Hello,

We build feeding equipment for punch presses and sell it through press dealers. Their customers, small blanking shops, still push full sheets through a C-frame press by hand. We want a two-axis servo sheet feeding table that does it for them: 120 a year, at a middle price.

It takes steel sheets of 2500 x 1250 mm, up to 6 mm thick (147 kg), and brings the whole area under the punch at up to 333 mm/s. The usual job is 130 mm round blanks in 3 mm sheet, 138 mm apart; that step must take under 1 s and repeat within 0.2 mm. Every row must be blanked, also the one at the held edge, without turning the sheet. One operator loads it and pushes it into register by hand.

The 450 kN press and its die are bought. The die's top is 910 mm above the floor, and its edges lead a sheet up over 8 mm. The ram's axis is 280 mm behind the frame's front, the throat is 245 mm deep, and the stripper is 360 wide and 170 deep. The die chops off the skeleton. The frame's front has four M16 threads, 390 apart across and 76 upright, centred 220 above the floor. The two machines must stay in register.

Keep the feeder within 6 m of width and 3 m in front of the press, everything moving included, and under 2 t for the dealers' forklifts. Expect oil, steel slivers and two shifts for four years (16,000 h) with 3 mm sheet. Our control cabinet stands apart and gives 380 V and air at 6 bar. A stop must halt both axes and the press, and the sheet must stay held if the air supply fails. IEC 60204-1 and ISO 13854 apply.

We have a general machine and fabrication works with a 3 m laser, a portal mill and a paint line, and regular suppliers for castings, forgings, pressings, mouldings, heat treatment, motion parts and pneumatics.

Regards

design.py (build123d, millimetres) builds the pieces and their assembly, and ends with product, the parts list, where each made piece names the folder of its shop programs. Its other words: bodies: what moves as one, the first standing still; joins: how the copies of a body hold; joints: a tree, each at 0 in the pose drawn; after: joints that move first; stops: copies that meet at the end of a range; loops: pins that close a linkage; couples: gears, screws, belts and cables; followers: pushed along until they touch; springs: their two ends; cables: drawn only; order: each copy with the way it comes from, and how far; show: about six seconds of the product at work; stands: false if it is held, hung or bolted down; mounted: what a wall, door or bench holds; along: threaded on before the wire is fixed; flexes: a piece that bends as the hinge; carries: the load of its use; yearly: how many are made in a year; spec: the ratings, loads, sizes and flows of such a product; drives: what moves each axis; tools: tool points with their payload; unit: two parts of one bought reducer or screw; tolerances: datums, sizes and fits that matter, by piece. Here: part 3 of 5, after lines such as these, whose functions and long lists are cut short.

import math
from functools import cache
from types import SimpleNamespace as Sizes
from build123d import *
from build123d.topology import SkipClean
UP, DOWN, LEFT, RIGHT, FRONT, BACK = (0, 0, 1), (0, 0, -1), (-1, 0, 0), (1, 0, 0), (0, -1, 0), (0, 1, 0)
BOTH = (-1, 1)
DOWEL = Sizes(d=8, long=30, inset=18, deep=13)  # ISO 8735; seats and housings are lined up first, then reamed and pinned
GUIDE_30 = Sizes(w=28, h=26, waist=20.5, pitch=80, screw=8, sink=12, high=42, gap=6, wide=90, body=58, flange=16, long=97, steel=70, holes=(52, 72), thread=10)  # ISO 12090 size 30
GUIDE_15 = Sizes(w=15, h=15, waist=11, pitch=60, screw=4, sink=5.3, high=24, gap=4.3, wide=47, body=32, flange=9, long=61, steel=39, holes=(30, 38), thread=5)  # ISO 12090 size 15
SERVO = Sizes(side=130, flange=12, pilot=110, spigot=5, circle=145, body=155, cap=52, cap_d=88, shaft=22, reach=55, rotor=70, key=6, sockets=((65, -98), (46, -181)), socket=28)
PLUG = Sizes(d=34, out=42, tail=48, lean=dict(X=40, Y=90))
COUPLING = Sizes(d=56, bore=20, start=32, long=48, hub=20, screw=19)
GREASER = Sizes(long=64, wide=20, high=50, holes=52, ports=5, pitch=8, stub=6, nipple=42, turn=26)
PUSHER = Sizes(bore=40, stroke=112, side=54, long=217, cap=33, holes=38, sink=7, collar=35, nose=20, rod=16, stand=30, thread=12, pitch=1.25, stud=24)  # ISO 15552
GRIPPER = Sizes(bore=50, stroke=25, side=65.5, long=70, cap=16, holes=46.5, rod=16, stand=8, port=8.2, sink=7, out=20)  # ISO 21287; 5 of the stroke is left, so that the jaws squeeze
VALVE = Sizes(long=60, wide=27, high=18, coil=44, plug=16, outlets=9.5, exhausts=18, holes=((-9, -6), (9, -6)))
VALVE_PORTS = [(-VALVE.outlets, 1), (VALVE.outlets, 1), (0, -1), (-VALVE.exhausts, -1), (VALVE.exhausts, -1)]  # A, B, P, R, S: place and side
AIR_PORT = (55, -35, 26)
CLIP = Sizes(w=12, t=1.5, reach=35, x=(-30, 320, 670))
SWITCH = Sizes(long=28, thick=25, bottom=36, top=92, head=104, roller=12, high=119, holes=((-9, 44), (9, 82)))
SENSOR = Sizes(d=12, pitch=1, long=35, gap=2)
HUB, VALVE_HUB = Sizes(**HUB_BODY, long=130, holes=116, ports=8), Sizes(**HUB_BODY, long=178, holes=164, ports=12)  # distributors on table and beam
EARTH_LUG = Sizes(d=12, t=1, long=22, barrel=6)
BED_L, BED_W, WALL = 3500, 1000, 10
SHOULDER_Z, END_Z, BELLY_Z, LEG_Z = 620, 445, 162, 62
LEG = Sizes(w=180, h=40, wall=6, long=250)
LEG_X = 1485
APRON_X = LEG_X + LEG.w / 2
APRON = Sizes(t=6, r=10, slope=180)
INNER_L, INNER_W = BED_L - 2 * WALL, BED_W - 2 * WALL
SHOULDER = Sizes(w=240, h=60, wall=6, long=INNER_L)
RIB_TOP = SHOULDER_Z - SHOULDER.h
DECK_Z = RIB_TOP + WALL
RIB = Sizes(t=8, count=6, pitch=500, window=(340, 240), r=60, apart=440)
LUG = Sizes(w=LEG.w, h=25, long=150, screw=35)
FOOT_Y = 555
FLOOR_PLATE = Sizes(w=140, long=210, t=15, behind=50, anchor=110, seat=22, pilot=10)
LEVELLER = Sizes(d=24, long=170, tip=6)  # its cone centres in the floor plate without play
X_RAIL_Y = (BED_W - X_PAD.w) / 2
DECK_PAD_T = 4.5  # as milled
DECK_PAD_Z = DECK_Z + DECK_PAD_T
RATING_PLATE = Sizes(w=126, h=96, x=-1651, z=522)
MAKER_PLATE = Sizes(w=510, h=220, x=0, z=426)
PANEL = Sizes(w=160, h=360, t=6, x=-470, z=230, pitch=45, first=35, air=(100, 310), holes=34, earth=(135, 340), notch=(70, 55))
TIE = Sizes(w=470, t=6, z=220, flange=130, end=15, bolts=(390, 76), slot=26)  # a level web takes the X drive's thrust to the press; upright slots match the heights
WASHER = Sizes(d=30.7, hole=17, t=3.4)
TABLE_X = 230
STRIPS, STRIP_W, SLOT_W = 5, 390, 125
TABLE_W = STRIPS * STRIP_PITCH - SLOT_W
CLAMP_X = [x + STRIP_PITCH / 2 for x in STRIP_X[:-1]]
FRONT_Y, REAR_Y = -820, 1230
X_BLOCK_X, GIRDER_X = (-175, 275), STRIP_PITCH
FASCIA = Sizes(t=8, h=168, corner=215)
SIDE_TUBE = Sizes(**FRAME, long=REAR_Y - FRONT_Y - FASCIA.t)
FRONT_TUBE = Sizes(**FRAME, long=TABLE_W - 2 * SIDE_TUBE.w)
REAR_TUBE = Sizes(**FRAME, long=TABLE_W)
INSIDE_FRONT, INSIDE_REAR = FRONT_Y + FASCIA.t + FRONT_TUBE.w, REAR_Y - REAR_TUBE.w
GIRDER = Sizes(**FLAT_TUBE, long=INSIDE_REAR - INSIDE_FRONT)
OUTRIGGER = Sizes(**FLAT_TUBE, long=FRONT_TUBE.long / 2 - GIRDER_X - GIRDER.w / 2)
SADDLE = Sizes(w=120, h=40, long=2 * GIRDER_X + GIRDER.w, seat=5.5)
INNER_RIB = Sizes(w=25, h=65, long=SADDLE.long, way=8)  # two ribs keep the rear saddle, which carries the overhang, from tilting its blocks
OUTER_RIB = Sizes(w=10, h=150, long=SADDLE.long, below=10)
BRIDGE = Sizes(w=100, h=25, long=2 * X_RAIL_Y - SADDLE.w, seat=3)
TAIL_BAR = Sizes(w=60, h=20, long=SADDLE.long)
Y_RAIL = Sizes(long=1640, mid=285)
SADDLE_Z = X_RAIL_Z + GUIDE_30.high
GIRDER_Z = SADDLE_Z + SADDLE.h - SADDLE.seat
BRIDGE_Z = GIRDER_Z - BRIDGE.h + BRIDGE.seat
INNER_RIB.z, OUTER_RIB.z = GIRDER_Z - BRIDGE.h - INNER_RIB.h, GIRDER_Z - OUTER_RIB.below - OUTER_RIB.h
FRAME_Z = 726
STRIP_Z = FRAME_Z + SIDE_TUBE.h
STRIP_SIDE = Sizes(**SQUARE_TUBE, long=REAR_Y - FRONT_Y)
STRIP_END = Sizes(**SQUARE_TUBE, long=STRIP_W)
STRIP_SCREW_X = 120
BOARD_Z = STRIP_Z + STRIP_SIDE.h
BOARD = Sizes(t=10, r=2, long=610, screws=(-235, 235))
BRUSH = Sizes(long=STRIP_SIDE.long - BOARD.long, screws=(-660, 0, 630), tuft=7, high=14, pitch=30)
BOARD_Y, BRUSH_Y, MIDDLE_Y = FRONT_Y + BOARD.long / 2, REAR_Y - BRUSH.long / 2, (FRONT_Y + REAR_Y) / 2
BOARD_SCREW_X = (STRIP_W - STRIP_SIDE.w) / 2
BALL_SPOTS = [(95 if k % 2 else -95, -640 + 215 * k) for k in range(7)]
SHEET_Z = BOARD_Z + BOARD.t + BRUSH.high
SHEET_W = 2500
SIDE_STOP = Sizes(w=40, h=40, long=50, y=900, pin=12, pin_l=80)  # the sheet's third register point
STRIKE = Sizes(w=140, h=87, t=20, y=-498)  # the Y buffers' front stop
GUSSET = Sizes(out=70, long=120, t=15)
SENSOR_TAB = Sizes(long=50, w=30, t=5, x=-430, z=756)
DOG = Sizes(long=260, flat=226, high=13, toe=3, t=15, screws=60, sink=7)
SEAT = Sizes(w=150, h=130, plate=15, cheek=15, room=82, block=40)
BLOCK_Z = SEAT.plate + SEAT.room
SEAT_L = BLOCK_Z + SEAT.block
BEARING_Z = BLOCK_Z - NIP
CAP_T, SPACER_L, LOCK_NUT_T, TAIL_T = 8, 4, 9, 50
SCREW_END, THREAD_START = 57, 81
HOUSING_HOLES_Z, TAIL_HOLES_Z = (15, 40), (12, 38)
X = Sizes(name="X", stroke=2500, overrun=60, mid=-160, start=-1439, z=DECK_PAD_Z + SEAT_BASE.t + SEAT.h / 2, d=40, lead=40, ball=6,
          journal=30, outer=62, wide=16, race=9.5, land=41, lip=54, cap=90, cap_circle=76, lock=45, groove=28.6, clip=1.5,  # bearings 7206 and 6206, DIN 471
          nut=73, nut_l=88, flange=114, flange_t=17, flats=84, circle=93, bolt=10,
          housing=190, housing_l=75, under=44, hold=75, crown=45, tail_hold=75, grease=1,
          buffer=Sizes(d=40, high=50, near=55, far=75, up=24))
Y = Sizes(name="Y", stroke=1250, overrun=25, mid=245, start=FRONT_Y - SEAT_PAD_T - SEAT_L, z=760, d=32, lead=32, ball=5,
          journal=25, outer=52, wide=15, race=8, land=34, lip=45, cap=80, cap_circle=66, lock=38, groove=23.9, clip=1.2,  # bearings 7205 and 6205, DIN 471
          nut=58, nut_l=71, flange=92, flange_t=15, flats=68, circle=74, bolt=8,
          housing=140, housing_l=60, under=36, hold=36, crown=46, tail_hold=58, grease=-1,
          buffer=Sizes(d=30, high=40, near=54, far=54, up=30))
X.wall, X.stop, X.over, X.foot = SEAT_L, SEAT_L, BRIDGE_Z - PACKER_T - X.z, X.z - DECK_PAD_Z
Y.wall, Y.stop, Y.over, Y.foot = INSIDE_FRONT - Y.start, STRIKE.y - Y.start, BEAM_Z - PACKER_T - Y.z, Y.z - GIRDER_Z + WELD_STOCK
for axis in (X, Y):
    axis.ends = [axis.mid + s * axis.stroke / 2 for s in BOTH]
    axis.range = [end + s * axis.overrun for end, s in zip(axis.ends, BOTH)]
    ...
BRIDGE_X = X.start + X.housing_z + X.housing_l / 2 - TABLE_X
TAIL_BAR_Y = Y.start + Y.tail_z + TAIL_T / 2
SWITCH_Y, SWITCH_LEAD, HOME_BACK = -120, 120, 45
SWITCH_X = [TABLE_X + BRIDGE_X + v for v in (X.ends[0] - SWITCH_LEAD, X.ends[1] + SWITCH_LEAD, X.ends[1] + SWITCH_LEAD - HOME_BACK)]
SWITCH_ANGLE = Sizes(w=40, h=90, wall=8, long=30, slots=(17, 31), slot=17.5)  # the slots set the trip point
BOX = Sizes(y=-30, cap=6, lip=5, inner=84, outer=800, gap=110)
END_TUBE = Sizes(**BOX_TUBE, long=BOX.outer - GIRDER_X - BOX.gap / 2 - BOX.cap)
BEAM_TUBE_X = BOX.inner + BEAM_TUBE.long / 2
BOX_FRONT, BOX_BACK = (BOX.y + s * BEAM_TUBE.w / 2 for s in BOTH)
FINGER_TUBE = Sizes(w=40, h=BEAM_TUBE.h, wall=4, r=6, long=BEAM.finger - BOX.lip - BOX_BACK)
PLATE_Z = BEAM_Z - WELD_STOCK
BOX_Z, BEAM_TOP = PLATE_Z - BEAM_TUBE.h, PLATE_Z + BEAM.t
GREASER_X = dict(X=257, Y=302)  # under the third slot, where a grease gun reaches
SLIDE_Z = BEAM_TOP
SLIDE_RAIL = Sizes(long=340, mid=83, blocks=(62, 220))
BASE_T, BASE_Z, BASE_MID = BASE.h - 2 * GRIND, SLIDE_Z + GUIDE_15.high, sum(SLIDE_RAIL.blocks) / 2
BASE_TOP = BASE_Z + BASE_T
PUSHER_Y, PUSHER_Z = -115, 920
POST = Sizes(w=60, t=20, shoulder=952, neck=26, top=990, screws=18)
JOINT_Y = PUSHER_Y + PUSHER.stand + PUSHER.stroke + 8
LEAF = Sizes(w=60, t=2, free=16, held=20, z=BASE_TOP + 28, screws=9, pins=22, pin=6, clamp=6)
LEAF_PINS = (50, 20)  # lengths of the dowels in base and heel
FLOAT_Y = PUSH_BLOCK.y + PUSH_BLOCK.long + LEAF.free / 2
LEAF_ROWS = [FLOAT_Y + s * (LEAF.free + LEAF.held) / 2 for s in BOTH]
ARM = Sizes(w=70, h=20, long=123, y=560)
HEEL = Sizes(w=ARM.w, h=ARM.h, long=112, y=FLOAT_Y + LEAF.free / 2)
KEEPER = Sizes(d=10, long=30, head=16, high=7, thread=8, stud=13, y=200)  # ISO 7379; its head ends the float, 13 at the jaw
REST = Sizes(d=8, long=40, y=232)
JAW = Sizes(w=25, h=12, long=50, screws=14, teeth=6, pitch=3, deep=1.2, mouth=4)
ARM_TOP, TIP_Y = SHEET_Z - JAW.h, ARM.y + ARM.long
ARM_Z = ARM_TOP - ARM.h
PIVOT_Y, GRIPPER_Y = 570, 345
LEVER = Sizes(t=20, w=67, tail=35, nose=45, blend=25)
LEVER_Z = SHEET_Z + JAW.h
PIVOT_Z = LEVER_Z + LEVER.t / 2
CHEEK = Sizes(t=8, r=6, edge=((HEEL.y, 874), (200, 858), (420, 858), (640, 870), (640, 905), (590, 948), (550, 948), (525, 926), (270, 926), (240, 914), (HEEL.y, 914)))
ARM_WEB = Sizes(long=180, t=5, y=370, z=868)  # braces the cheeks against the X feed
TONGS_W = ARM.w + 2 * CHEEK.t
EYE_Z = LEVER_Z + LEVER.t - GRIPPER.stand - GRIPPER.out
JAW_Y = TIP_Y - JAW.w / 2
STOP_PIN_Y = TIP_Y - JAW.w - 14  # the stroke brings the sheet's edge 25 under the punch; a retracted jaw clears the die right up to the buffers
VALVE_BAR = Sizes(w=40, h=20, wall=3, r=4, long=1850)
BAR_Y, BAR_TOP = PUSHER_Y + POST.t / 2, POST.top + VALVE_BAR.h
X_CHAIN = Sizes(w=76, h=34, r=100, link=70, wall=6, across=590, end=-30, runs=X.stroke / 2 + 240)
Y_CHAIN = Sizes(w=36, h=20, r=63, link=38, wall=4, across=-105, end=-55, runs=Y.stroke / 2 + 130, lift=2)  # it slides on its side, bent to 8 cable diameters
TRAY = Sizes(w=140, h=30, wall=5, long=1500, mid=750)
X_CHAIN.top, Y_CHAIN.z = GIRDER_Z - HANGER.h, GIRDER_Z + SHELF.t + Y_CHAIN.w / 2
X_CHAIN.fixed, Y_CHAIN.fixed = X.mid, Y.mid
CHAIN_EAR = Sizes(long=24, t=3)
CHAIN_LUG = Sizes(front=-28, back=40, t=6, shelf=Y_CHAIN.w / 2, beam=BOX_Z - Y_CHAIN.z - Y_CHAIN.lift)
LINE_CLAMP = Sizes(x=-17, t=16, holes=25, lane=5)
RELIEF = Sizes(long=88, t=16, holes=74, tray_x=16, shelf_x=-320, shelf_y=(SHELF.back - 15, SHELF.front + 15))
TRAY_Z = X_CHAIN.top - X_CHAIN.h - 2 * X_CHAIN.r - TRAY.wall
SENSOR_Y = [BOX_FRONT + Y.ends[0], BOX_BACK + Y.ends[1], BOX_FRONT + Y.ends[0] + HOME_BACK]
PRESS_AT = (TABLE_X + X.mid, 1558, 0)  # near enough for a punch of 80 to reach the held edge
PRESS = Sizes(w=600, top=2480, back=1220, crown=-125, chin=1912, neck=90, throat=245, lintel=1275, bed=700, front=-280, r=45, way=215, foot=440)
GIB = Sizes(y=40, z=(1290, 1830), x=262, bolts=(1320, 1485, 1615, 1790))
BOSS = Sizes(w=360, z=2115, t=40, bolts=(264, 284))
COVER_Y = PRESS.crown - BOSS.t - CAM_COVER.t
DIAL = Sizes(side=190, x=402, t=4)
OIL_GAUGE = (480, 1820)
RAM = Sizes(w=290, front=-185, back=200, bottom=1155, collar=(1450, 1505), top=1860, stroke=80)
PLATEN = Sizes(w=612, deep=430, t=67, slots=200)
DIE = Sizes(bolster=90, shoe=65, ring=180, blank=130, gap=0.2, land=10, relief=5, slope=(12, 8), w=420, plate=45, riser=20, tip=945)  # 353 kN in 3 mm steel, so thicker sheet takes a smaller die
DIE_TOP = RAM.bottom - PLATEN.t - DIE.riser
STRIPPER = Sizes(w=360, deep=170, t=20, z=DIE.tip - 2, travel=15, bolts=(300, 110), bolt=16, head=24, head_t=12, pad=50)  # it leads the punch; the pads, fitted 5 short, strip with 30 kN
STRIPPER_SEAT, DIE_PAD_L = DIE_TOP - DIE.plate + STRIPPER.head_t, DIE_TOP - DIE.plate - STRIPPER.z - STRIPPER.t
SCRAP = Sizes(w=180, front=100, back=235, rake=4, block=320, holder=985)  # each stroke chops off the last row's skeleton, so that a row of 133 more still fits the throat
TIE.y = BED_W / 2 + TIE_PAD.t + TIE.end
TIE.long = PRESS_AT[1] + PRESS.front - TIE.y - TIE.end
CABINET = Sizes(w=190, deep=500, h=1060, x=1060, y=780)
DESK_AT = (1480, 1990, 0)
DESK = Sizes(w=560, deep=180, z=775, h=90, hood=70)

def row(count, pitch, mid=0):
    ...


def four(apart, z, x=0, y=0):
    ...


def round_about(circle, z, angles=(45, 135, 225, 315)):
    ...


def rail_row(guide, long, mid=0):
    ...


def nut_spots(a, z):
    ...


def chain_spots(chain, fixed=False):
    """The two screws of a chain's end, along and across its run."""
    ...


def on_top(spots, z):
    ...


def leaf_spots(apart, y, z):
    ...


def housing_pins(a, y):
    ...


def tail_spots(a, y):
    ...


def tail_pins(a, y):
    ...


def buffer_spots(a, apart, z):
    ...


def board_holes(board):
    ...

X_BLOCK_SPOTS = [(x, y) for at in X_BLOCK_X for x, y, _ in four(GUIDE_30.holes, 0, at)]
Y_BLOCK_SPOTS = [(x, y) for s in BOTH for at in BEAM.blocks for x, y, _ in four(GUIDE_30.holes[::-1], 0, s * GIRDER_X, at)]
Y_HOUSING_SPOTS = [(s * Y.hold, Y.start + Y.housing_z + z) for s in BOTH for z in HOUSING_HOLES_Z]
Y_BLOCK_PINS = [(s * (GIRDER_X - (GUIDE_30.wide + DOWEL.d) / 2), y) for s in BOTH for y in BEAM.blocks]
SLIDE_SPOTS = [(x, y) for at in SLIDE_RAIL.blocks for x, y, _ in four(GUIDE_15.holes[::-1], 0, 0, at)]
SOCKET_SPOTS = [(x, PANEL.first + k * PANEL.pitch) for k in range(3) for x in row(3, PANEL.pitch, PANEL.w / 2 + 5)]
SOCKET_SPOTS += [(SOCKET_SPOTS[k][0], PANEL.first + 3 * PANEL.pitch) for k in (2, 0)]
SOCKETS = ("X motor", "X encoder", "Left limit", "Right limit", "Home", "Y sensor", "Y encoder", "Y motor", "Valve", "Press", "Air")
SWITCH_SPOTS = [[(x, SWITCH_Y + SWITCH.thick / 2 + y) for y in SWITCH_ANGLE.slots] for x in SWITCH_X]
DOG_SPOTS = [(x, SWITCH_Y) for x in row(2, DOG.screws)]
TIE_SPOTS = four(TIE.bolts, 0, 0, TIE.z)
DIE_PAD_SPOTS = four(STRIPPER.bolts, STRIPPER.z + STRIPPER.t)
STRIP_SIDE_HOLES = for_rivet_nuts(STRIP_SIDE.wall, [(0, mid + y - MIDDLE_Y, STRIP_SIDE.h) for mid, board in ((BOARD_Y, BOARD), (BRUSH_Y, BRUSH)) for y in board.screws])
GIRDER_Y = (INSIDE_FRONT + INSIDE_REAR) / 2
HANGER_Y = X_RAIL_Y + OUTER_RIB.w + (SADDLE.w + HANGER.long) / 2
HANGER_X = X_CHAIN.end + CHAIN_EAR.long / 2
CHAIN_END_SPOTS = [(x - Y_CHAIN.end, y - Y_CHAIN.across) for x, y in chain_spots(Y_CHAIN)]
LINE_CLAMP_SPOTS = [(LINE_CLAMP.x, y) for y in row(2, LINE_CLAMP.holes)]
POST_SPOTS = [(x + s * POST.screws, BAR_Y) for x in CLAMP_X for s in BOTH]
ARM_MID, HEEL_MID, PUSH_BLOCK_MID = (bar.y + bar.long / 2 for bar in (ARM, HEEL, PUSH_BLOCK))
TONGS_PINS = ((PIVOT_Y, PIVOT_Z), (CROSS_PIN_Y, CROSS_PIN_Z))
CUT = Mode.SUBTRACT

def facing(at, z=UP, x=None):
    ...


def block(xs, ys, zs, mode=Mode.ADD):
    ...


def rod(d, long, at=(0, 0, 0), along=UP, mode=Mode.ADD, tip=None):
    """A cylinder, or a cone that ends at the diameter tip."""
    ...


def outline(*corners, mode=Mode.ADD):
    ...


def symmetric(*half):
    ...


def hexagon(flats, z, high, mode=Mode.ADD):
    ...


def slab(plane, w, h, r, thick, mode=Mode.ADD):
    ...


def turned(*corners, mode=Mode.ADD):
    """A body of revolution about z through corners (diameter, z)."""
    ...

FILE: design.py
@cache
def make_press_ram():
    low, high = RAM.collar
    with BuildPart() as piece:
        block(RAM.w, (RAM.front, RAM.back), (RAM.bottom, low))
        block(RAM.w + 90, (RAM.front - 30, RAM.back), (low, high))
        fillet(piece.edges().filter_by(Axis.Z).filter_by_position(Axis.Y, RAM.front - 30, RAM.front), 20)
        with BuildSketch(Plane.XZ.offset(-RAM.back)) as foot:  # the foot blends into the ram's sides
            symmetric((RAM.w / 2 + 25, RAM.bottom), (RAM.w / 2 + 25, RAM.bottom + 12), (RAM.w / 2 - 1, RAM.bottom + 12), (RAM.w / 2 - 1, RAM.bottom + 38))
            fillet(foot.vertices().group_by(Axis.Y)[1].sort_by(Axis.X)[1:3], 24)
        extrude(amount=RAM.back - RAM.front + 8)
        block(2 * PRESS.way - 0.2, (GIB.y + 10, RAM.back), (GIB.z[0], RAM.top))
        with BuildSketch(Plane.YZ):
            outline((RAM.front - 5, high), (RAM.front + 40, high + 40), (-40, RAM.top), (RAM.back, RAM.top), (RAM.back, high))
        extrude(amount=RAM.w / 2 + 40, both=True)
        block(RAM.w + 30, (RAM.front - 30, RAM.back - 50), (high, RAM.top), CUT)
        rod(54, 2 * RAM.w, (-RAM.w, -18, 1606), RIGHT, CUT)  # spanner holes in the cheeks
    return piece.part


@cache
def make_press_pitman():
    high = RAM.collar[1]
    with BuildPart() as piece:
        turned((0, high), (290, high), (290, high + 60), (200, high + 80), (130, high + 80), (130, high + 180), (190, high + 190), (190, RAM.top), (0, RAM.top))
        hexagon(140, high + 95, 70)  # the screw that sets the die height
        block(RAM.w + 28, (80, RAM.back - 51), (high, RAM.top))
    return piece.part


@cache
def make_press_platen():
    with BuildPart() as piece:
        block(PLATEN.w, PLATEN.deep, (-PLATEN.t, 0))
        for s in BOTH:  # T-slots, DIN 650
            for width, zs in ((20, (-PLATEN.t, 22 - PLATEN.t)), (36, (22 - PLATEN.t, 38 - PLATEN.t))):
                block((s * PLATEN.slots / 2 - width / 2, s * PLATEN.slots / 2 + width / 2), PLATEN.deep, zs, CUT)
                block(PLATEN.w, (s * PLATEN.slots / 2 - width / 2, s * PLATEN.slots / 2 + width / 2), zs, CUT)
    return piece.part


@cache
def make_press_guard():
    with BuildPart() as piece:
        with BuildSketch():
            symmetric((105, PRESS.crown), (150, PRESS.crown + 45), (150, 40), (146, 40), (146, PRESS.crown + 47), (103, PRESS.crown + 4))
        extrude(amount=-215)
    return piece.part


@cache
def make_press_dial():
    with BuildPart() as piece:
        slab(Plane.XY, DIAL.side, DIAL.side, 10, DIAL.t)
        with PolarLocations(DIAL.side / 2 - 20, 12):
            block(22, 5, (DIAL.t - 2, DIAL.t), CUT)
    return piece.part


@cache
def make_press_pointer():
    with BuildPart() as piece:
        with BuildSketch():
            Circle(14)
            outline((0, -9), (DIAL.side / 2 - 8, -3), (DIAL.side / 2 - 8, 3), (0, 9))
        extrude(amount=6)
    return piece.part


@cache
def make_press_bolt(d=34, high=10):
    with BuildPart() as piece:
        rod(d, high)
        hexagon(d / 2, 0.3 * high, high, CUT)
    return piece.part


@cache
def make_press_knockout():
    with BuildPart() as piece:
        block(76, (-85, 0), 90)
        rod(22, 200, (0, -60, -60))
        rod(12, 420, (0, -60, 0))
    return piece.part


@cache
def make_press_knockout_bar():
    with BuildPart() as piece:
        block((0, 130), 40, 44)
        rod(14, 70, (10, 0, 0))
    return piece.part


@cache
def make_press_balancer():
    with BuildPart() as piece:
        turned((0, 0), (130, 0), (130, 20), (96, 20), (96, 105), (120, 105), (120, 125), (30, 125), (30, 135), (0, 135))
    return piece.part


@cache
def make_press_motor():
    with BuildPart() as piece:
        rod(280, 480, (0, -240, 180), BACK)
        fillet(piece.edges().filter_by(GeomType.CIRCLE), 40)
        with Locations(facing((0, 0, 180), BACK)), PolarLocations(140, 24, 7.5):  # cooling ribs
            Box(16, 6, 300)
        block(220, 300, (0, 80))
        with Locations(facing((0, 0, 335), RIGHT)):
            Torus(20, 6)
    return piece.part


@cache
def make_press_oiler():
    with BuildPart() as piece:
        block((-12, 0), 200, (-130, 130))
        block((-110, -12), 150, (-130, -60))
        rod(100, 110, (-62, 0, -60))
    return piece.part


@cache
def make_press_grease_pump():
    with BuildPart() as piece:
        block((-60, 0), 70, (-70, 10))
        rod(110, 130, (-100, 0, -70))
        rod(20, 150, (-80, 0, 40), (0, 0.5, 0.87))
    return piece.part


@cache
def make_lower_die():
    top, (run, rise) = PRESS.bed + DIE.bolster, DIE.slope
    with BuildPart() as piece:
        for z, grow in ((SHEET_Z - rise, 0), (SHEET_Z, -2 * run)):  # the scrap cutter's anvil; its slopes and the ring's lift the sheet's edge
            with BuildSketch(Plane((0, SCRAP.back, z))):
                Rectangle(SCRAP.block + grow, SCRAP.back - DIE.blank / 2 + grow / 2, align=(Align.CENTER, Align.MAX))
        loft()
        block(SCRAP.block, (DIE.blank / 2, SCRAP.back), (top, SHEET_Z - rise))
        block(PLATEN.w + 100, (PRESS.front, SCRAP.back), (PRESS.bed, top))
        slab(Plane.XY.offset(top), DIE.w, 300, 20, DIE.shoe)
        turned((0, top), (DIE.ring, top), (DIE.ring, SHEET_Z - rise), (DIE.ring - 2 * run, SHEET_Z), (0, SHEET_Z))
        for room, z in ((DIE.gap, SHEET_Z), (DIE.relief, SHEET_Z - DIE.land)):  # both openings widen under their cutting land, and go right through
            rod(DIE.blank + 2 * room, z - PRESS.bed, (0, 0, PRESS.bed), mode=CUT)
            block(SCRAP.w + 2 * room, (SCRAP.front - room, SCRAP.back), (PRESS.bed, z), CUT)
    return piece.part


@cache
def make_upper_die():
    s = STRIPPER
    with BuildPart() as piece:
        block(DIE.w - 100, 160, (DIE_TOP, DIE_TOP + DIE.riser))
        slab(Plane.XY.offset(DIE_TOP), DIE.w, 260, 20, -DIE.plate)
        rod(DIE.blank, DIE_TOP - DIE.tip, (0, 0, DIE.tip))
        block(SCRAP.block, (SCRAP.front, SCRAP.back), (SCRAP.holder, DIE_TOP + DIE.riser))
        with BuildSketch(Plane.YZ):  # the scrap blade cuts along its front and, raked, along both sides
            outline((SCRAP.front, DIE.tip), (SCRAP.back, DIE.tip + SCRAP.rake), (SCRAP.back, SCRAP.holder), (SCRAP.front, SCRAP.holder))
        extrude(amount=SCRAP.w / 2, both=True)
        with Locations(*four(s.bolts, STRIPPER_SEAT)):
            rod(s.bolt + 0.1, s.head_t, along=DOWN, mode=CUT)
            rod(s.head + 1, s.head_t + s.travel, mode=CUT)
    return piece.part


@cache
def make_stripper():  # with the four shoulder bolts that it hangs on
    s = STRIPPER
    with BuildPart() as piece:
        slab(Plane.XY.offset(s.z), s.w, s.deep, 20, s.t)
        rod(DIE.blank + 0.6, s.t, (0, 0, s.z), mode=CUT)
        with Locations(*four(s.bolts, STRIPPER_SEAT)):
            rod(s.bolt, STRIPPER_SEAT - s.z, along=DOWN)
            rod(s.head, s.head_t)
    return piece.part


@cache
def make_die_pad():
    with BuildPart() as piece:
        rod(STRIPPER.pad, DIE_PAD_L)
        rod(STRIPPER.bolt + 1, DIE_PAD_L, mode=CUT)
    return piece.part


@cache
def make_press_switch_box():
    c = CABINET
    with BuildPart() as piece:
        block(c.w, c.deep, (0, c.h))
        chamfer(piece.edges().filter_by(Axis.Y).group_by(Axis.Z)[-1].sort_by(Axis.X)[-1], 70)
        slab(Plane(facing((c.w / 2, 0, 570), RIGHT)), c.deep - 40, 760, 8, 12)  # door
    return piece.part


@cache
def make_control_stand():
    with BuildPart() as piece:
        with BuildSketch(Plane.XZ):  # a hood over each hand button
            symmetric((DESK.w / 2, DESK.z), (DESK.w / 2, DESK.z + DESK.h + DESK.hood), (DESK.w / 2 - 100, DESK.z + DESK.h + DESK.hood), (DESK.w / 2 - 150, DESK.z + DESK.h))
        extrude(amount=DESK.deep / 2, both=True)
        fillet(piece.edges().filter_by(Axis.Y), 15)
        for s in BOTH:
            block((s * (DESK.w / 2 - 10), s * (DESK.w / 2 - 100)), (-DESK.deep / 2 + 10, DESK.deep), (DESK.z + DESK.h - 10, DESK.z + DESK.h + DESK.hood - 10), CUT)
        turned((0, 0), (420, 0), (420, 15), (70, 40), (70, DESK.z), (0, DESK.z))
    return piece.part


@cache
def make_hand_button():
    with BuildPart() as piece:
        turned((0, 0), (50, 0), (50, 8), (40, 8), (36, 15), (0, 15))
    return piece.part


@cache
def make_stop_button():
    with BuildPart() as piece:
        turned((0, 0), (26, 0), (26, 18), (50, 18), (50, 28), (34, 34), (0, 34))
    return piece.part


# Where each copy lies and on which body, what joins it, and the order of assembly
AT, BODIES, JOINS, ORDER, FASTENERS = {}, {"bed": []}, [], [], {}


def put(piece, body, *places):
    first = len(AT.setdefault(piece, []))
    AT[piece] += places
    copies = [f"{piece}-{first + k + 1}" for k in range(len(places))]
    BODIES.setdefault(body, []).extend(copies)
    return copies


def screws(piece, size, body, spots, head=UP, on=Location()):
    FASTENERS[piece] = size
    return put(piece, body, *[on * facing(at, head) for at in spots])


def step(copies, way=UP, travel=100):
    return {"put": copies, "from": way, "travel": travel}


def singly(copies, way=UP, travel=100):
    return [step([copy], way, travel) for copy in copies]


def group(name, *steps):
    ORDER.append({"group": name, "steps": list(steps)})
    return ["@" + name]


def join(how, these, those):
    """Pair by pair; the shorter list repeats."""
    JOINS.extend([these[k % len(these)], those[k % len(those)], how] for k in range(max(len(these), len(those))))


def dowels(body, tight_in, spots, head=UP, on=Location(), piece="Dowel"):
    """Drives in dowels whose tips lie at the spots."""
    pins = put(piece, body, *[on * facing(at, head) for at in spots])
    join("press", pins, [tight_in])
    return step(pins, [round(v) for v in (on * Pos(head)).position - on.position], 160)


def times(way, factor):
    return [v * factor for v in way]


TABLE, PRESS_PLACE = Pos(TABLE_X, 0, 0), Pos(PRESS_AT)
X.way, X.on, X.moves, X.place = RIGHT, "bed", "table", facing((X.start, 0, X.z), RIGHT, BACK)
Y.way, Y.on, Y.moves, Y.place = BACK, "table", "beam", facing((TABLE_X, Y.start, Y.z), BACK, LEFT)


def place_bed():
    feet = [(x, s) for s in BOTH for x in (-LEG_X, 0, LEG_X)]
    on_foot = lambda z: [facing((x, s * FOOT_Y, z), UP, (s, 0, 0)) for x, s in feet]
    sides = put("Side plate", "bed", *[facing((0, s * (BED_W - WALL) / 2 + e * WALL / 2, 0), (0, -e, 0), (e, 0, 0)) for s in BOTH for e in BOTH])
    ribs = put("Rib", "bed", *[facing((x - RIB.t / 2, 0, (RIB_TOP + BELLY_Z) / 2), RIGHT) for x in row(RIB.count, RIB.pitch)])
    ends = put("End plate", "bed", *[facing((e * INNER_L / 2, 0, 0), (e, 0, 0), (0, e, 0)) for e in BOTH])
    aprons = put("Apron", "bed", *[facing((e * (APRON_X - APRON.t), 0, BELLY_Z), (e, 0, 0), (0, e, 0)) for e in BOTH])
    legs = put("Leg", "bed", *[facing((x, s * (INNER_W / 2 - LEG.h), LEG_Z + LEG.long / 2), (0, s, 0), UP) for x, s in feet])
    lugs = put("Foot lug", "bed", *[place * Pos(0, -LUG.screw, 0) for place in on_foot(LEG_Z - LUG.h)])
    shoulders = put("Shoulder", "bed", *[facing((0, s * (INNER_W - SHOULDER.w) / 2, SHOULDER_Z), DOWN) for s in BOTH])
    decks = put("Left deck", "bed", Pos(0, 0, RIB_TOP)) + put("Right deck", "bed", Pos(0, 0, RIB_TOP))
    deck_pads = put("X seat pad", "bed", Pos(0, 0, DECK_Z)) + put("X tail pad", "bed", Pos(0, 0, DECK_Z))
    pads = [put(name, "bed", facing((0, s * X_RAIL_Y, SHOULDER_Z), UP, (-s, 0, 0)))[0] for name, s in (("X master pad", -1), ("X rail pad", 1))]
    tray = put("Chain tray", "bed", Pos(TRAY.mid, (BED_W + TRAY.w) / 2, TRAY_Z))
    panel = put("Connector panel", "bed", PANEL_PLACE)
    tie_pads = put("Tie pad", "bed", *[facing((x, BED_W / 2, TIE.z), BACK) for x in row(2, TIE.bolts[0], PRESS_AT[0])])
    for half in (0, 1):
        join("weld", ribs[3 * half:3 * half + 3], sides[half:half + 1])
        join("weld", ribs[3 * half:3 * half + 3], sides[half + 2:half + 3])
        join("weld", sides[2 * half:2 * half + 2], shoulders[half:half + 1])
        join("weld", decks, shoulders[half:half + 1])
    join("weld", sides[::2], sides[1::2])
    join("weld", ends + ends + aprons + aprons, sides)
    join("weld", legs, [sides[k] for k in (0, 0, 1, 2, 2, 3)])
    join("weld", lugs + pads + decks + deck_pads, legs + shoulders + ends + decks)
    join("weld", panel + tray + tie_pads, sides[2:])
    bed = group("bed", *singly(sides[2:], FRONT), step(ribs, FRONT), *singly(sides[:2], FRONT), step(legs, DOWN, 300), step(aprons, UP, 500), step(ends, UP, 200),
                step(lugs, DOWN), step(shoulders), *singly(decks), step(tray + panel + tie_pads, BACK), step(pads + deck_pads))
    plates = put("Floor plate", "bed", *on_foot(0))
    levellers = put("Levelling screw", "bed", *on_foot(FLOOR_PLATE.t - (FLOOR_PLATE.seat - LEVELLER.tip) / 2))
    labels = [put(name, "bed", facing((size.x, -BED_W / 2, size.z), FRONT))[0] for name, size in (("Rating plate", RATING_PLATE), ("Maker plate", MAKER_PLATE))]
    join("glue", labels, sides[:1])
    nuts = put("Levelling nut", "bed", *on_foot(LEG_Z))
    ORDER.extend([step(bed), step(levellers), step(plates, DOWN, 30),
                  *[{"put": side, "path": [times(UP, 150), times(way, 300)]} for side, way in ((nuts[:3], FRONT), (nuts[3:], BACK))], step(labels, FRONT)])


def place_rails(a, long, places, blocks, turns):
    """Two rails with their blocks, which run on from the end."""
    rails = put(f"{a.name} rail", a.on, *places)
    ORDER.append(step(rails))
    ORDER.append(step([copy for at in places for copy in screws("Rail screw", (8, 25), a.on, [(x, 0, GUIDE_30.h - GUIDE_30.sink) for x in rail_row(GUIDE_30, long)], on=at)]))
    ORDER.extend([{"put": put(f"{a.name} block", a.moves, *[at * Pos(x, 0, 0) * Rot(0, 0, turn) for at in places]), "path": [times(a.way, -long / 2 - x - 70), times(UP, 150)]}
                  for x, turn in zip(blocks, turns)][::-1])

def place_seat(a):
    """The welded box between motor and fixed bearings."""
    back = put(f"{a.name} bearing block", a.on, a.place * Pos(0, 0, BLOCK_Z))
    cheeks = put(f"{a.name} seat cheek", a.on, *[a.place * facing((s * SEAT.w / 2, 0, SEAT.plate + SEAT.room / 2), (-s, 0, 0), UP) for s in BOTH])
    plate = put(f"{a.name} motor plate", a.on, a.place)
    join("weld", cheeks, back)
    join("weld", cheeks, plate)
    if a is X:
        foot = put("Seat base", "bed", Pos(X.start + SEAT_L / 2, 0, DECK_PAD_Z))
    else:
        foot = put("Seat gusset", "table", *[TABLE * facing((s * SEAT.w / 2, Y.start + SEAT_L, Y.z + s * GUSSET.t / 2), (0, 0, -s), (s, 0, 0)) for s in (1, -1)])
    join("weld", cheeks, foot)
    return group(f"{a.name} seat", step(back), step(cheeks, UP, 150), step(plate, UP, 150), step(foot, DOWN))


def place_drive(a):
    n, at, spindle = a.name, lambda z: a.place * Pos(0, 0, z), f"{a.name} screw"
    outward = times(a.way, -1)

    def bearing(kind, z):
        return put(f"{n} {kind} outer", a.on, at(z)) + put(f"{n} {kind} inner", spindle, at(z))

    def buffers(apart, z, way):
        return put(f"{n} buffer", a.moves, *[a.place * facing(spot, way) for spot in buffer_spots(a, apart, z)])

    ORDER.extend([*[step(bearing("thrust bearing", BEARING_Z + k * a.wide), outward, 160) for k in (1, 0)],
                  step(put(f"{n} bearing cap", a.on, at(BEARING_Z) * Rot(180, 0, 0)), outward, 130),
                  step(screws("Cap screw", (6, 20), a.on, round_about(a.cap_circle, BEARING_Z - CAP_T), DOWN, a.place), outward, 130)])
    screw, coupling = put(f"{n} ball screw", spindle, a.place), put("Coupling", spindle, at(COUPLING.start))
    join("clamp", coupling, screw + [f"Servo rotor-{1 + (a is Y)}"])
    join("press", [f"{n} tail bearing inner-1"], screw)
    unit = group(f"{n} screw", step(screw + put(f"{n} ball nut", a.moves, at(a.nut_z))),
                 step(put(f"{n} nut housing", a.moves, at(a.housing_z)), outward, a.nut_z),
                 step(screws(f"{n} nut screw", (a.bolt, 30), a.moves, nut_spots(a, a.nut_z + a.flange_t), on=a.place), a.way, 60),
                 step(buffers(a.buffer.near, a.housing_z, DOWN), outward, 40), step(buffers(a.buffer.far, a.nut_z, UP), a.way, 40),
                 step(bearing("tail bearing", a.float_z), a.way, 50),
                 step(put(f"{n} circlip", spindle, at(a.float_z + a.wide)), a.way, 30),
                 step(put(f"{n} tail support", a.on, at(a.tail_z)), a.way, 60))
    ORDER.extend([{"put": unit, "path": [times(a.way, a.wall - SCREW_END + 5), times(UP, 250)]},
                  step(screws(f"{n} tail screw", (10, 140 if a is X else 100), a.on, tail_spots(a, a.crown), BACK, at(a.tail_z)), UP, 160),
                  dowels(a.on, "Right deck-1" if a is X else "Tail bar-1", tail_pins(a, -a.foot - DOWEL.long / 2), BACK, at(a.tail_z)),
                  step(put(f"{n} packer", a.moves, a.place * facing((0, a.over, a.housing_z + sum(HOUSING_HOLES_Z) / 2), BACK))),
                  step(put(f"{n} spacer", spindle, at(BEARING_Z - SPACER_L)), outward, 130),
                  step(put(f"{n} lock nut", spindle, at(BEARING_Z - SPACER_L - LOCK_NUT_T)), outward, 130),
                  step(coupling, outward, 130),
                  step(put("Servo case", a.on, a.place) + put("Servo rotor", spindle, a.place), outward),
                  step(screws("Motor screw", (8, 25), a.on, round_about(SERVO.circle, -SERVO.flange), DOWN, a.place), outward, 40),
                  step(screws("Coupling screw", (5, 20), spindle, [(COUPLING.screw, 9, COUPLING.start + z) for z in COUPLING_SCREW_Z], BACK, a.place))])
    lean = (0, -math.sin(math.radians(PLUG.lean[n])), -math.cos(math.radians(PLUG.lean[n])))
    a.plugs = [a.place * facing((-out - 4, 0, z), LEFT, lean) for out, z in SERVO.sockets]
    ORDER.append(step(put("Motor plug", a.on, a.plugs[0]) + put("Encoder plug", a.on, a.plugs[1]), FRONT if a is X else RIGHT, 40))


def pin_housing(a):
    return dowels(a.moves, f"{a.name} nut housing-1", housing_pins(a, a.over - DOWEL.deep), BACK, a.place * Pos(0, 0, a.housing_z))


def place_grease_block(a, way):
    return [step(put("Grease block", a.moves, a.greaser), way),
            step(screws("Grease block screw", (5, 55), a.moves, [(x, 0, GREASER.high) for x in row(2, GREASER.holes)], on=a.greaser), way)]


def place_chain_end(body, at, way):
    return [step(put("Y chain end", body, at) + put("Line clamp", body, at * Pos(LINE_CLAMP.x, 0, 0)), way, 40),
            step(screws("Chain screw", (5, 8), body, on_top(CHAIN_END_SPOTS, CHAIN_EAR.t), on=at)
                 + screws("Line clamp screw", (5, 25), body, on_top(LINE_CLAMP_SPOTS, Y_CHAIN.h), on=at), way, 40)]


def place_relief(body, at):
    ORDER.extend([step(put("Strain relief", body, at)), step(screws("Relief screw", (5, 40), body, [(x, 0, X_CHAIN.h) for x in row(2, RELIEF.holes)], on=at))])


def place_switches():
    places = [Pos(x, SWITCH_Y, DECK_Z) for x in SWITCH_X]
    for k, at in enumerate(places):
        ORDER.extend([step(put("Switch bracket", "bed", at * Pos(0, SWITCH.thick / 2, DECK_PAD_T))),
                      step(screws("Bracket screw", (5, 20), "bed", on_top(SWITCH_SPOTS[k], DECK_PAD_Z + SWITCH_ANGLE.wall))),
                      step(put("Limit switch", "bed", at) + put("Switch head", "bed", at) + put("Switch plunger", f"plunger {k + 1}", at), UP, 150),
                      step(screws("Switch screw", (4, 30), "bed", [(x, -SWITCH.thick / 2, z) for x, z in SWITCH.holes], FRONT, at), FRONT, 50)])
    sockets = [put(f"{name} socket", "bed", PANEL_PLACE * facing((x, y, 0), DOWN))[0] for name, (x, y) in zip(SOCKETS, SOCKET_SPOTS)]
    ORDER.extend([step(sockets, LEFT, 50),
                  step(put("Earth lug", "bed", EARTH_PLACE), RIGHT), step(screws("Earth screw", (6, 8), "bed", [(0, 0, EARTH_LUG.t)], on=EARTH_PLACE), RIGHT),
                  step(put("Air unit", "bed", AIR_PLACE), RIGHT),
                  step(screws("Air unit screw", (5, 10), "bed", [(x, 0, 4) for x in row(2, PANEL.holes)], on=AIR_PLACE), RIGHT),
                  step(put("Straight fitting", "bed", AIR_PLACE * facing(AIR_PORT, RIGHT)), BACK, 30),
                  step(put("Elbow fitting", "bed", AIR_OUT), FRONT, 15)])


def place_table_frame():
    on = lambda piece, *places: put(piece, "table", *[TABLE * at for at in places])
    saddles = on("Saddle bar", *[Pos(0, s * X_RAIL_Y, SADDLE_Z - SADDLE.seat) for s in BOTH])
    ribs = [on(name, Pos(0, X_RAIL_Y + s * (SADDLE.w + rib.w) / 2, rib.z))[0] for name, rib, s in (("Inner saddle rib", INNER_RIB, -1), ("Outer saddle rib", OUTER_RIB, 1))]
    bridge = on("Nut bridge", Pos(BRIDGE_X, 0, GIRDER_Z - BRIDGE.h))
    dog = on("Switch dog", facing((BRIDGE_X, SWITCH_Y + DOG.t / 2, BRIDGE_Z), FRONT))
    girders = on("Girder", *[Pos(s * GIRDER_X, GIRDER_Y, GIRDER_Z) for s in BOTH])
    tail = on("Tail bar", Pos(0, TAIL_BAR_Y, GIRDER_Z - TAIL_BAR.h))
    hanger = on("Chain hanger", Pos(HANGER_X, HANGER_Y, X_CHAIN.top))
    arms = on("Outrigger", *[Pos(s * (FRONT_TUBE.long - OUTRIGGER.long) / 2, e * X_RAIL_Y, GIRDER_Z) for e in BOTH for s in BOTH])
    front = on("Front tube", Pos(0, INSIDE_FRONT - FRONT_TUBE.w / 2, FRAME_Z))
    rear = on("Rear tube", Pos(0, REAR_Y - REAR_TUBE.w / 2, FRAME_Z))
    sides = on("Side tube", *[facing((s * (TABLE_W - SIDE_TUBE.w) / 2, REAR_Y - SIDE_TUBE.long / 2, FRAME_Z + SIDE_TUBE.h * (s < 0)), (0, 0, s), (s, 0, 0)) for s in BOTH])
    fascia = on("Fascia", facing((0, FRONT_Y + FASCIA.t, STRIP_Z), FRONT))
    strike = on("Strike plate", facing((0, STRIKE.y, GIRDER_Z), FRONT))
    seat_pad = on("Y seat pad", facing((0, FRONT_Y, Y.z), FRONT))
    lug = put("Shelf lug", "table", Y_CHAIN_ENDS[0] * Pos(0, 0, -CHAIN_LUG.t))
    pads = [on(name, Pos(s * GIRDER_X, Y_RAIL.mid, GIRDER_Z + GIRDER.h))[0] for name, s in (("Y master pad", -1), ("Y rail pad", 1))]
    shelf = on("Cable shelf", Pos(0, 0, GIRDER_Z))
    tabs = on("Sensor tab", *[Pos(SENSOR_TAB.x, y, SENSOR_TAB.z) for y in SENSOR_Y])
    for these, those in ((saddles, bridge), (girders + strike, saddles[:1]), (girders + ribs, saddles[1:]), (hanger, ribs[1:]), (girders + shelf, tail), (arms + pads, girders), (arms, sides),
                         (girders + sides + fascia, front), (girders + sides, rear), (sides + seat_pad, fascia), (saddles + lug, shelf), (tabs, girders[:1])):
        join("weld", these, those)
    frame = group("table frame", step(bridge), step(saddles), step(girders), step(tail + ribs, DOWN), step(hanger, DOWN), step(arms), step(front, FRONT),
                  step(sides, UP, 150), step(rear, BACK), step(fascia, FRONT), step(shelf + tabs + strike), step(lug), step(pads), step(seat_pad, FRONT),
                  step(dog, DOWN), step(screws("Bracket screw", (5, 20), "table", on_top(DOG_SPOTS, GIRDER_Z - DOG.sink), on=TABLE * Pos(BRIDGE_X, 0, 0))),
                  *place_grease_block(X, BACK))
    ORDER.extend([step(put("X chain end", "bed", TABLE * Pos(X_CHAIN.end + X_CHAIN.fixed, X_CHAIN.across, TRAY_Z + TRAY.wall))),
                  step(screws("Chain screw", (5, 8), "bed", [(x, y, TRAY_Z + TRAY.wall + CHAIN_EAR.t) for x, y in chain_spots(X_CHAIN, True)], on=TABLE), UP, 30),
                  step(frame, UP, 300),
                  step(screws("Saddle screw", (10, 40), "table", [(x, s * X_RAIL_Y + y, GIRDER_Z - 11) for x, y in X_BLOCK_SPOTS for s in BOTH], on=TABLE)
                       + screws("Block screw", (10, 30), "table", [(BRIDGE_X + z - X.housing_l / 2, s * X.hold, GIRDER_Z - 11) for s in BOTH for z in HOUSING_HOLES_Z], on=TABLE)),
                  pin_housing(X), step(on("X chain end", facing((X_CHAIN.end, X_CHAIN.across, X_CHAIN.top), DOWN)), DOWN, 50),
                  step(screws("Chain screw", (5, 8), "table", [(x, y, X_CHAIN.top - CHAIN_EAR.t) for x, y in chain_spots(X_CHAIN)], DOWN, TABLE), DOWN, 30)])


def place_beam():
    on = lambda piece, *places: put(piece, "beam", *[TABLE * at for at in places])
    across = lambda *xs: [facing((s * x - BOX.cap / 2, 0, BOX_Z), RIGHT) for x in xs for s in BOTH]
    ORDER.extend([step(put("Proximity switch", "table", *[TABLE * Pos(SENSOR_TAB.x, y, BOX_Z - SENSOR.gap) for y in SENSOR_Y])),
                  step(put("Sensor nut", "table", *[TABLE * Pos(SENSOR_TAB.x, y, SENSOR_TAB.z + SENSOR_TAB.t) for y in SENSOR_Y])),
                  step(put("Distributor", "table", SENSOR_HUB_PLACE)),
                  step(screws("Distributor screw", (3, 25), "table", [(x, 0, HUB.high) for x in row(2, HUB.holes)], on=SENSOR_HUB_PLACE))])
    plate = on("Clamp beam", Pos(0, 0, PLATE_Z))
    tubes = (on("Beam tube", *[Pos(s * BEAM_TUBE_X, BOX.y, BOX_Z) for s in BOTH])
             + on("Beam end tube", *[Pos(s * (BOX.outer - END_TUBE.long / 2), BOX.y, BOX_Z) for s in BOTH]))
    caps = on("Beam cap", *across(BOX.inner - BOX.cap / 2, BOX.outer + BOX.cap / 2))
    ribs = on("Wing rib", *across(*row(2, BOX.gap + BOX.cap, GIRDER_X)))
    fingers = on("Finger tube", *[Pos(x, BOX_BACK + FINGER_TUBE.long / 2, BOX_Z) for x in sorted(CLAMP_X, key=abs)])
    lug = put("Beam lug", "beam", Y_CHAIN_ENDS[1] * Pos(0, 0, -CHAIN_LUG.t))
    join("weld", tubes + caps + ribs + fingers, plate)
    join("weld", caps + ribs + fingers + lug, tubes)
    beam = group("beam", step(plate), step(tubes, DOWN), step(caps + ribs + fingers + lug, DOWN), dowels("beam", plate[0], on_top(Y_BLOCK_PINS, BEAM_TOP - DOWEL.long), on=TABLE),
                 step(on("Cylinder post", *[Pos(x, 0, 0) * PUSHER_PLACE for x in CLAMP_X])),
                 step(screws("Post screw", (8, 30), "beam", on_top(POST_SPOTS, PLATE_Z), DOWN, TABLE), DOWN),
                 *place_chain_end("beam", Y_CHAIN_ENDS[1], LEFT), *place_grease_block(Y, FRONT))
    ORDER.extend([step(beam), step(screws("Block screw", (10, 30), "beam", on_top(Y_BLOCK_SPOTS + Y_HOUSING_SPOTS, BEAM_TOP), on=TABLE)), pin_housing(Y)])


def place_strip(k, x):
    at = TABLE * Pos(x, 0, 0)
    end_y = [MIDDLE_Y + s * (STRIP_SIDE.long - STRIP_END.w) / 2 for s in BOTH]
    sides = [put(f"{name} strip tube", "table", at * Pos(s * BOARD_SCREW_X, MIDDLE_Y, STRIP_Z))[0] for name, s in (("Left", -1), ("Right", 1))]
    ends = put("Strip end", "table", *[at * facing((0, y, STRIP_Z), UP, (s, 0, 0)) for y, s in zip(end_y, BOTH)])
    join("weld", sides, ends[:1])
    join("weld", sides, ends[1:])
    brush = put("Brush panel", "table", at * Pos(0, BRUSH_Y, BOARD_Z))
    balls = put("Ball unit", "table", *[at * Pos(u, BRUSH_Y + v, BOARD_Z + BOARD.t) for u, v in BALL_SPOTS])
    join("press", balls, brush)
    steps = [step(ends[:1]), step(sides), step(ends[1:])]
    if k == STRIPS:
        lug = put("Side stop lug", "table", TABLE * Pos((TABLE_W + SIDE_STOP.long) / 2, SIDE_STOP.y, STRIP_Z))
        pin = put("Side stop pin", "table", TABLE * Pos((SHEET_W + SIDE_STOP.pin) / 2, SIDE_STOP.y, STRIP_Z))
        join("weld", lug, sides[1:])
        join("press", pin, lug)
        steps += [step(lug, RIGHT), step(pin)]
    upper = put("Board nut", "table", *[at * Pos(s * BOARD_SCREW_X, MIDDLE_Y, STRIP_Z) * Pos(hole["at"]) for hole in STRIP_SIDE_HOLES for s in BOTH])
    lower = put("Frame nut", "table", *[at * Pos(s * STRIP_SCREW_X, y, STRIP_Z) for s in BOTH for y in end_y])
    join("crimp", upper, sides)
    join("crimp", lower, ["Front tube-1", "Rear tube-1"])
    frame = group(f"strip {k}", *steps, step(upper))
    ORDER.extend([step(lower), step(frame), step(screws("Strip screw", (6, 20), "table", [(s * STRIP_SCREW_X, y, STRIP_Z + STRIP_END.wall) for s in BOTH for y in end_y], on=at)),
                  step(brush), step(put("Top board", "table", at * Pos(0, BOARD_Y, BOARD_Z))), step(balls),
                  step(put("Board screw", "table", *[at * Pos(0, y, BOARD_Z) * Pos(hole["at"]) for y, board in ((BOARD_Y, BOARD), (BRUSH_Y, BRUSH)) for hole in board_holes(board)]))])


def place_clamp(k, x):
    at, slide, arm, lever, ram = TABLE * Pos(x, 0, 0), f"clamp {k}", f"arm {k}", f"lever {k}", f"grip rod {k}"
    on = lambda piece, body, *places: put(piece, body, *[at * place for place in places])
    fix = lambda piece, size, body, spots, head=UP: step(screws(piece, size, body, spots, head, at), head, size[1] + 10)
    top, on_leaf = LEVER_Z + LEVER.t, LEAF.z + LEAF.t
    clamped = on_leaf + LEAF.clamp

    jaw_lever = on("Jaw lever", lever, Pos(0, PIVOT_Y, LEVER_Z))
    bushes = on("Pivot bush", lever, *[facing((s * LEVER.w / 2, PIVOT_Y, PIVOT_Z), (s, 0, 0), UP) for s in BOTH])
    join("press", bushes, jaw_lever)
    upper = group(f"lever {k}", step(jaw_lever), step(bushes[:1], LEFT, 30), step(bushes[1:], RIGHT, 30),
                  step(on("Upper jaw", lever, facing((0, JAW_Y, LEVER_Z), DOWN, LEFT)), DOWN),
                  fix("Jaw screw", (6, 20), lever, [(s * JAW.screws, JAW_Y, top - 7) for s in BOTH]),
                  step(on("Grip cylinder", lever, Pos(0, GRIPPER_Y, top)) + on("Grip rod", ram, Pos(0, GRIPPER_Y, EYE_Z))),
                  fix("Grip cylinder screw", (6, 80), lever, four((GRIPPER.holes, GRIPPER.holes), top + GRIPPER.long - GRIPPER.sink, 0, GRIPPER_Y)),
                  step(on("Rod eye", ram, Pos(0, GRIPPER_Y, EYE_Z)), DOWN),
                  step(on("Straight fitting", lever, *GRIP_PORTS), FRONT, 30))

    cheeks = on("Arm cheek", arm, *[facing((u - CHEEK.t / 2, 0, 0), RIGHT) for u in row(2, ARM.w + CHEEK.t)])
    nose, heel = on("Clamp arm", arm, Pos(0, ARM_MID, ARM_Z)), on("Arm heel", arm, Pos(0, HEEL_MID, LEAF.z - HEEL.h))
    web = on("Arm web", arm, Pos(0, ARM_WEB.y, ARM_WEB.z))
    stop = on("Stop pin", arm, Pos(0, STOP_PIN_Y, ARM_Z))
    join("weld", cheeks, nose)
    join("weld", cheeks, heel)
    join("weld", cheeks, web)
    join("press", stop, nose)
    tongs = group(f"tongs {k}", step(cheeks[:1]), step(nose + heel + web, RIGHT), step(cheeks[1:], RIGHT), step(on("Jaw", arm, Pos(0, JAW_Y, ARM_TOP))),
                  fix("Jaw screw", (6, 20), arm, [(s * JAW.screws, JAW_Y, ARM_Z + 7) for s in BOTH], DOWN), step(stop),
                  dowels(arm, heel[0], leaf_spots(LEAF.pins, LEAF_ROWS[1], clamped - LEAF_PINS[1]), on=at, piece="Heel dowel"),
                  step(on("Float leaf", arm, Pos(0, FLOAT_Y, LEAF.z))), step(on("Leaf clamp", arm, Pos(0, LEAF_ROWS[1], on_leaf))),
                  fix("Leaf screw", (8, 20), arm, leaf_spots(LEAF.screws, LEAF_ROWS[1], clamped)),
                  step(on("Rest screw", arm, Pos(0, REST.y, BASE_TOP + REST.long))), step(on("Rest nut", arm, Pos(0, REST.y, LEAF.z))), step(upper),
                  step(on("Pivot pin", arm, *[facing((-TONGS_W / 2, y, z), RIGHT) for y, z in TONGS_PINS]), LEFT),
                  step(on("Pin circlip", arm, *[facing((TONGS_W / 2 + 0.2, y, z), RIGHT) for y, z in TONGS_PINS]), RIGHT, 20))

    along = lambda y, way=BACK: facing((0, y, SLIDE_Z), UP, way)
    ORDER.extend([step(on("Slide rail", "beam", along(SLIDE_RAIL.mid))),
                  fix("Slide rail screw", (4, 16), "beam", [(0, y, SLIDE_Z + GUIDE_15.h - GUIDE_15.sink) for y in rail_row(GUIDE_15, SLIDE_RAIL.long, SLIDE_RAIL.mid)]),
                  *[{"put": on("Slide block", slide, along(y, way)), "path": [times(BACK, 300), times(UP, 150)]} for y, way in zip(SLIDE_RAIL.blocks, (FRONT, BACK))],
                  step(on("Clamp base", slide, Pos(0, BASE_MID, BASE_Z))),
                  fix("Slide block screw", (5, 16), slide, on_top(SLIDE_SPOTS, BASE_TOP - 6)),
                  step(on("Retract front cap", "beam", PUSHER_PLACE) + on("Retract barrel", "beam", PUSHER_PLACE) + on("Retract switch", "beam", REED_PLACE)
                       + on("Retract rear cap", "beam", PUSHER_PLACE * Pos(0, 0, -PUSHER.long) * Rot(0, 180, 0)) + on("Retract rod", slide, PUSHER_PLACE), FRONT, 180),
                  step(screws("Retract cylinder screw", (6, 35), "beam", four((PUSHER.holes, PUSHER.holes), POST.t), on=at * PUSHER_PLACE), BACK, 45),
                  step(screws("Retract cylinder screw", (6, 35), "beam", four((PUSHER.holes, PUSHER.holes), PUSHER.sink - PUSHER.long), DOWN, at * PUSHER_PLACE), FRONT, 45),
                  step(on("Flow control", "beam", *PUSHER_PORTS), UP, 15),
                  step(on("Rod nut", slide, facing((0, JOINT_Y, PUSHER_Z), FRONT)), BACK, 30)])
    pusher = group(f"push block {k}", step(on("Push block", slide, Pos(0, PUSH_BLOCK_MID, BASE_TOP))), step(on("Floating joint", slide, facing((0, JOINT_Y, PUSHER_Z), BACK)), FRONT))
    ORDER.extend([{"put": pusher, "path": [times(BACK, 30), times(UP, 150)]},
                  dowels(slide, f"Clamp base-{k}", leaf_spots(LEAF.pins, LEAF_ROWS[0], clamped - LEAF_PINS[0]), on=at, piece="Base dowel"),
                  step(tongs, UP, 200), step(on("Leaf clamp", slide, Pos(0, LEAF_ROWS[0], on_leaf))),
                  fix("Push block screw", (8, 50), slide, leaf_spots(LEAF.screws, LEAF_ROWS[0], clamped)),
                  step(on("Keeper screw", slide, Pos(0, KEEPER.y, BASE_TOP)))])


def port(valve, k):
    x, s = VALVE_PORTS[k]
    return valve * facing((x, s * VALVE.wide / 2, VALVE.high / 2), (0, s, 0))


def place_valve_bar():
    bar = group("valve bar", step(put("Valve bar", "beam", TABLE * Pos(0, BAR_Y, POST.top))),
                step(put("Tube clip", "beam", *[TABLE * Pos(x, BAR_Y, POST.top) for x in CLIP.x]), DOWN),
                step(screws("Clip screw", (4, 6), "beam", [(x, BAR_Y, POST.top - CLIP.t) for x in CLIP.x], DOWN, TABLE), DOWN))
    ORDER.extend([step(bar),
                  step(screws("Tube screw", (8, 16), "beam", [(x, BAR_Y, POST.top + VALVE_BAR.wall) for x in CLAMP_X], on=TABLE))])
    for k, at in enumerate(VALVES):
        valve = group(f"valve {k + 1}", step(put("Valve body", "beam", at) + put("Valve coil", "beam", at, at * Rot(0, 0, 180))),
                      step(put("Straight fitting", "beam", port(at, 0), port(at, 1)), BACK, 30),
                      step(put("Silencer", "beam", port(at, 3), port(at, 4)), FRONT, 30),
                      step(put("Check valve", "beam", port(at, 2)), FRONT, 30),
                      step(put("Tee fitting" if k else "Elbow fitting", "beam", INLETS[k]), FRONT, 30))
        ORDER.extend([step(valve), step(screws("Valve screw", (3, 25), "beam", [(x, y, VALVE.high) for x, y in VALVE.holes], on=at))])
    ORDER.extend([step(put("Valve distributor", "beam", VALVE_HUB_PLACE)),
                  step(screws("Distributor screw", (3, 25), "beam", [(x, 0, VALVE_HUB.high) for x in row(2, VALVE_HUB.holes)], on=VALVE_HUB_PLACE))])


def place_press():
    fixed = lambda piece, *places: put(piece, "bed", *[PRESS_PLACE * at for at in places])
    moving = lambda piece, *places: put(piece, "ram", *[PRESS_PLACE * at for at in places])
    here = Location()
    bolts = [(x, PRESS.crown - BOSS.t, z) for x, z, _ in four(BOSS.bolts, 0, 0, BOSS.z)] + [(s * GIB.x, GIB.y, z) for s in BOTH for z in GIB.bolts]
    small = ([facing((x, COVER_Y, z), FRONT) for x, z in ((-45, BOSS.z + 65), (-45, BOSS.z - 65), (292, BOSS.z))] + [facing((-130, PRESS.crown - BOSS.t, 2220), FRONT)]
             + [facing((s * GIB.x, GIB.y, z), FRONT) for s in BOTH for z in (1560, 1685)] + [facing((-PRESS.w / 2, 105, 1560), LEFT)]
             + [facing((s * (PRESS.w / 2 + 5), 810, z), (s, 0, 0)) for s in BOTH for z in row(3, 215, 1810)]
             + [facing((-PRESS.w / 2 - 12, OIL_GAUGE[0], z), LEFT) for z in row(2, 100, OIL_GAUGE[1])])
    press = (fixed("Press frame", here) + fixed("Press screw", *small) + fixed("Press guard", Pos(0, 0, PRESS.chin)) + fixed("Press bolt", *[facing(at, FRONT) for at in bolts])
             + fixed("Press dial", facing((DIAL.x, COVER_Y, BOSS.z), FRONT)) + fixed("Press pointer", facing((DIAL.x, COVER_Y - DIAL.t, BOSS.z), FRONT))
             + fixed("Press knockout", *[Pos(s * GIB.x, GIB.y, 1415) for s in BOTH]) + fixed("Press balancer", *[Pos(s * 225, 95, PRESS.top) for s in BOTH])
             + fixed("Press motor", Pos(-100, 620, PRESS.top - 200)) + fixed("Press oiler", Pos(-PRESS.w / 2, 860, 880))
             + fixed("Press grease pump", Pos(-PRESS.w / 2, 1020, 790)) + fixed("Lower die", here)
             + moving("Press ram", here) + moving("Press pitman", here) + moving("Press platen", Pos(0, RAM.back - PLATEN.deep / 2, RAM.bottom))
             + moving("Press knockout bar", Pos(-RAM.w / 2 - 130, -30, 1235)) + moving("Upper die", here)
             + moving("Press bolt", *[facing((x, RAM.back - PLATEN.deep, RAM.bottom - 38), FRONT) for x in row(3, 52)])  # they clamp the die's shank
             + moving("Die pad", *[Pos(at) for at in DIE_PAD_SPOTS]) + put("Stripper", "stripper", PRESS_PLACE))
    stand = (put("Control stand", "bed", Pos(DESK_AT)) + put("Stop button", "bed", Pos(DESK_AT) * Pos(0, 0, DESK.z + DESK.h))
             + put("Hand button", "bed", *[Pos(DESK_AT) * Pos(s * (DESK.w / 2 - 55), 0, DESK.z + DESK.h - 10) for s in BOTH]))
    ends = ((TIE.y, BACK), (TIE.y + TIE.long, FRONT))
    web = put("Press tie", "bed", Pos(PRESS_AT[0], TIE.y + TIE.long / 2, TIE.z - TIE.t / 2))
    flanges = put("Tie flange", "bed", *[facing((PRESS_AT[0], y, TIE.z), times(way, -1)) for y, way in ends])
    join("weld", flanges, web)
    tie = group("tie", step(web), step(flanges))
    ORDER.extend([step(press, BACK, 600), step(stand, BACK, 300), step(put("Press switch box", "bed", CABINET_PLACE), BACK, 300), step(tie, RIGHT, 700),
                  step(put("Earth lug", "bed", BOND_PLACE), FRONT), step(screws("Earth screw", (6, 8), "bed", [(0, 0, EARTH_LUG.t)], on=BOND_PLACE), FRONT)])
    for y, way in ends:
        places = [facing((PRESS_AT[0] + x, y, z), way) for x, z, _ in TIE_SPOTS]
        for piece, out in (("Tie washer", 0), ("Tie bolt", WASHER.t)):
            ORDER.append({"put": put(piece, "bed", *[place * Pos(0, 0, out) for place in places]), "path": [times(way, TIE.long / 2), times(RIGHT, TIE.w)]})


def chain_spot(c, along, lane, moving):
    """A point in a drag chain's fixed or moving run."""
    back = 2 * c.r * (not moving)
    if c is X_CHAIN:
        return Vector(TABLE_X + along, c.across + lane, c.top - c.h / 2 - back)
    return Vector(TABLE_X + c.across - back, along, c.z + c.lift * moving + lane)


Y_CHAIN_ENDS = [facing(chain_spot(Y_CHAIN, Y_CHAIN.end + shift, 0, moving), way) * Pos(0, 0, -Y_CHAIN.h / 2) for shift, moving, way in ((Y_CHAIN.fixed, False, RIGHT), (0, True, LEFT))]
X.greaser = TABLE * facing((GREASER_X["X"], SADDLE.w / 2 - X_RAIL_Y, GIRDER_Z - SADDLE.h / 2), BACK, LEFT)
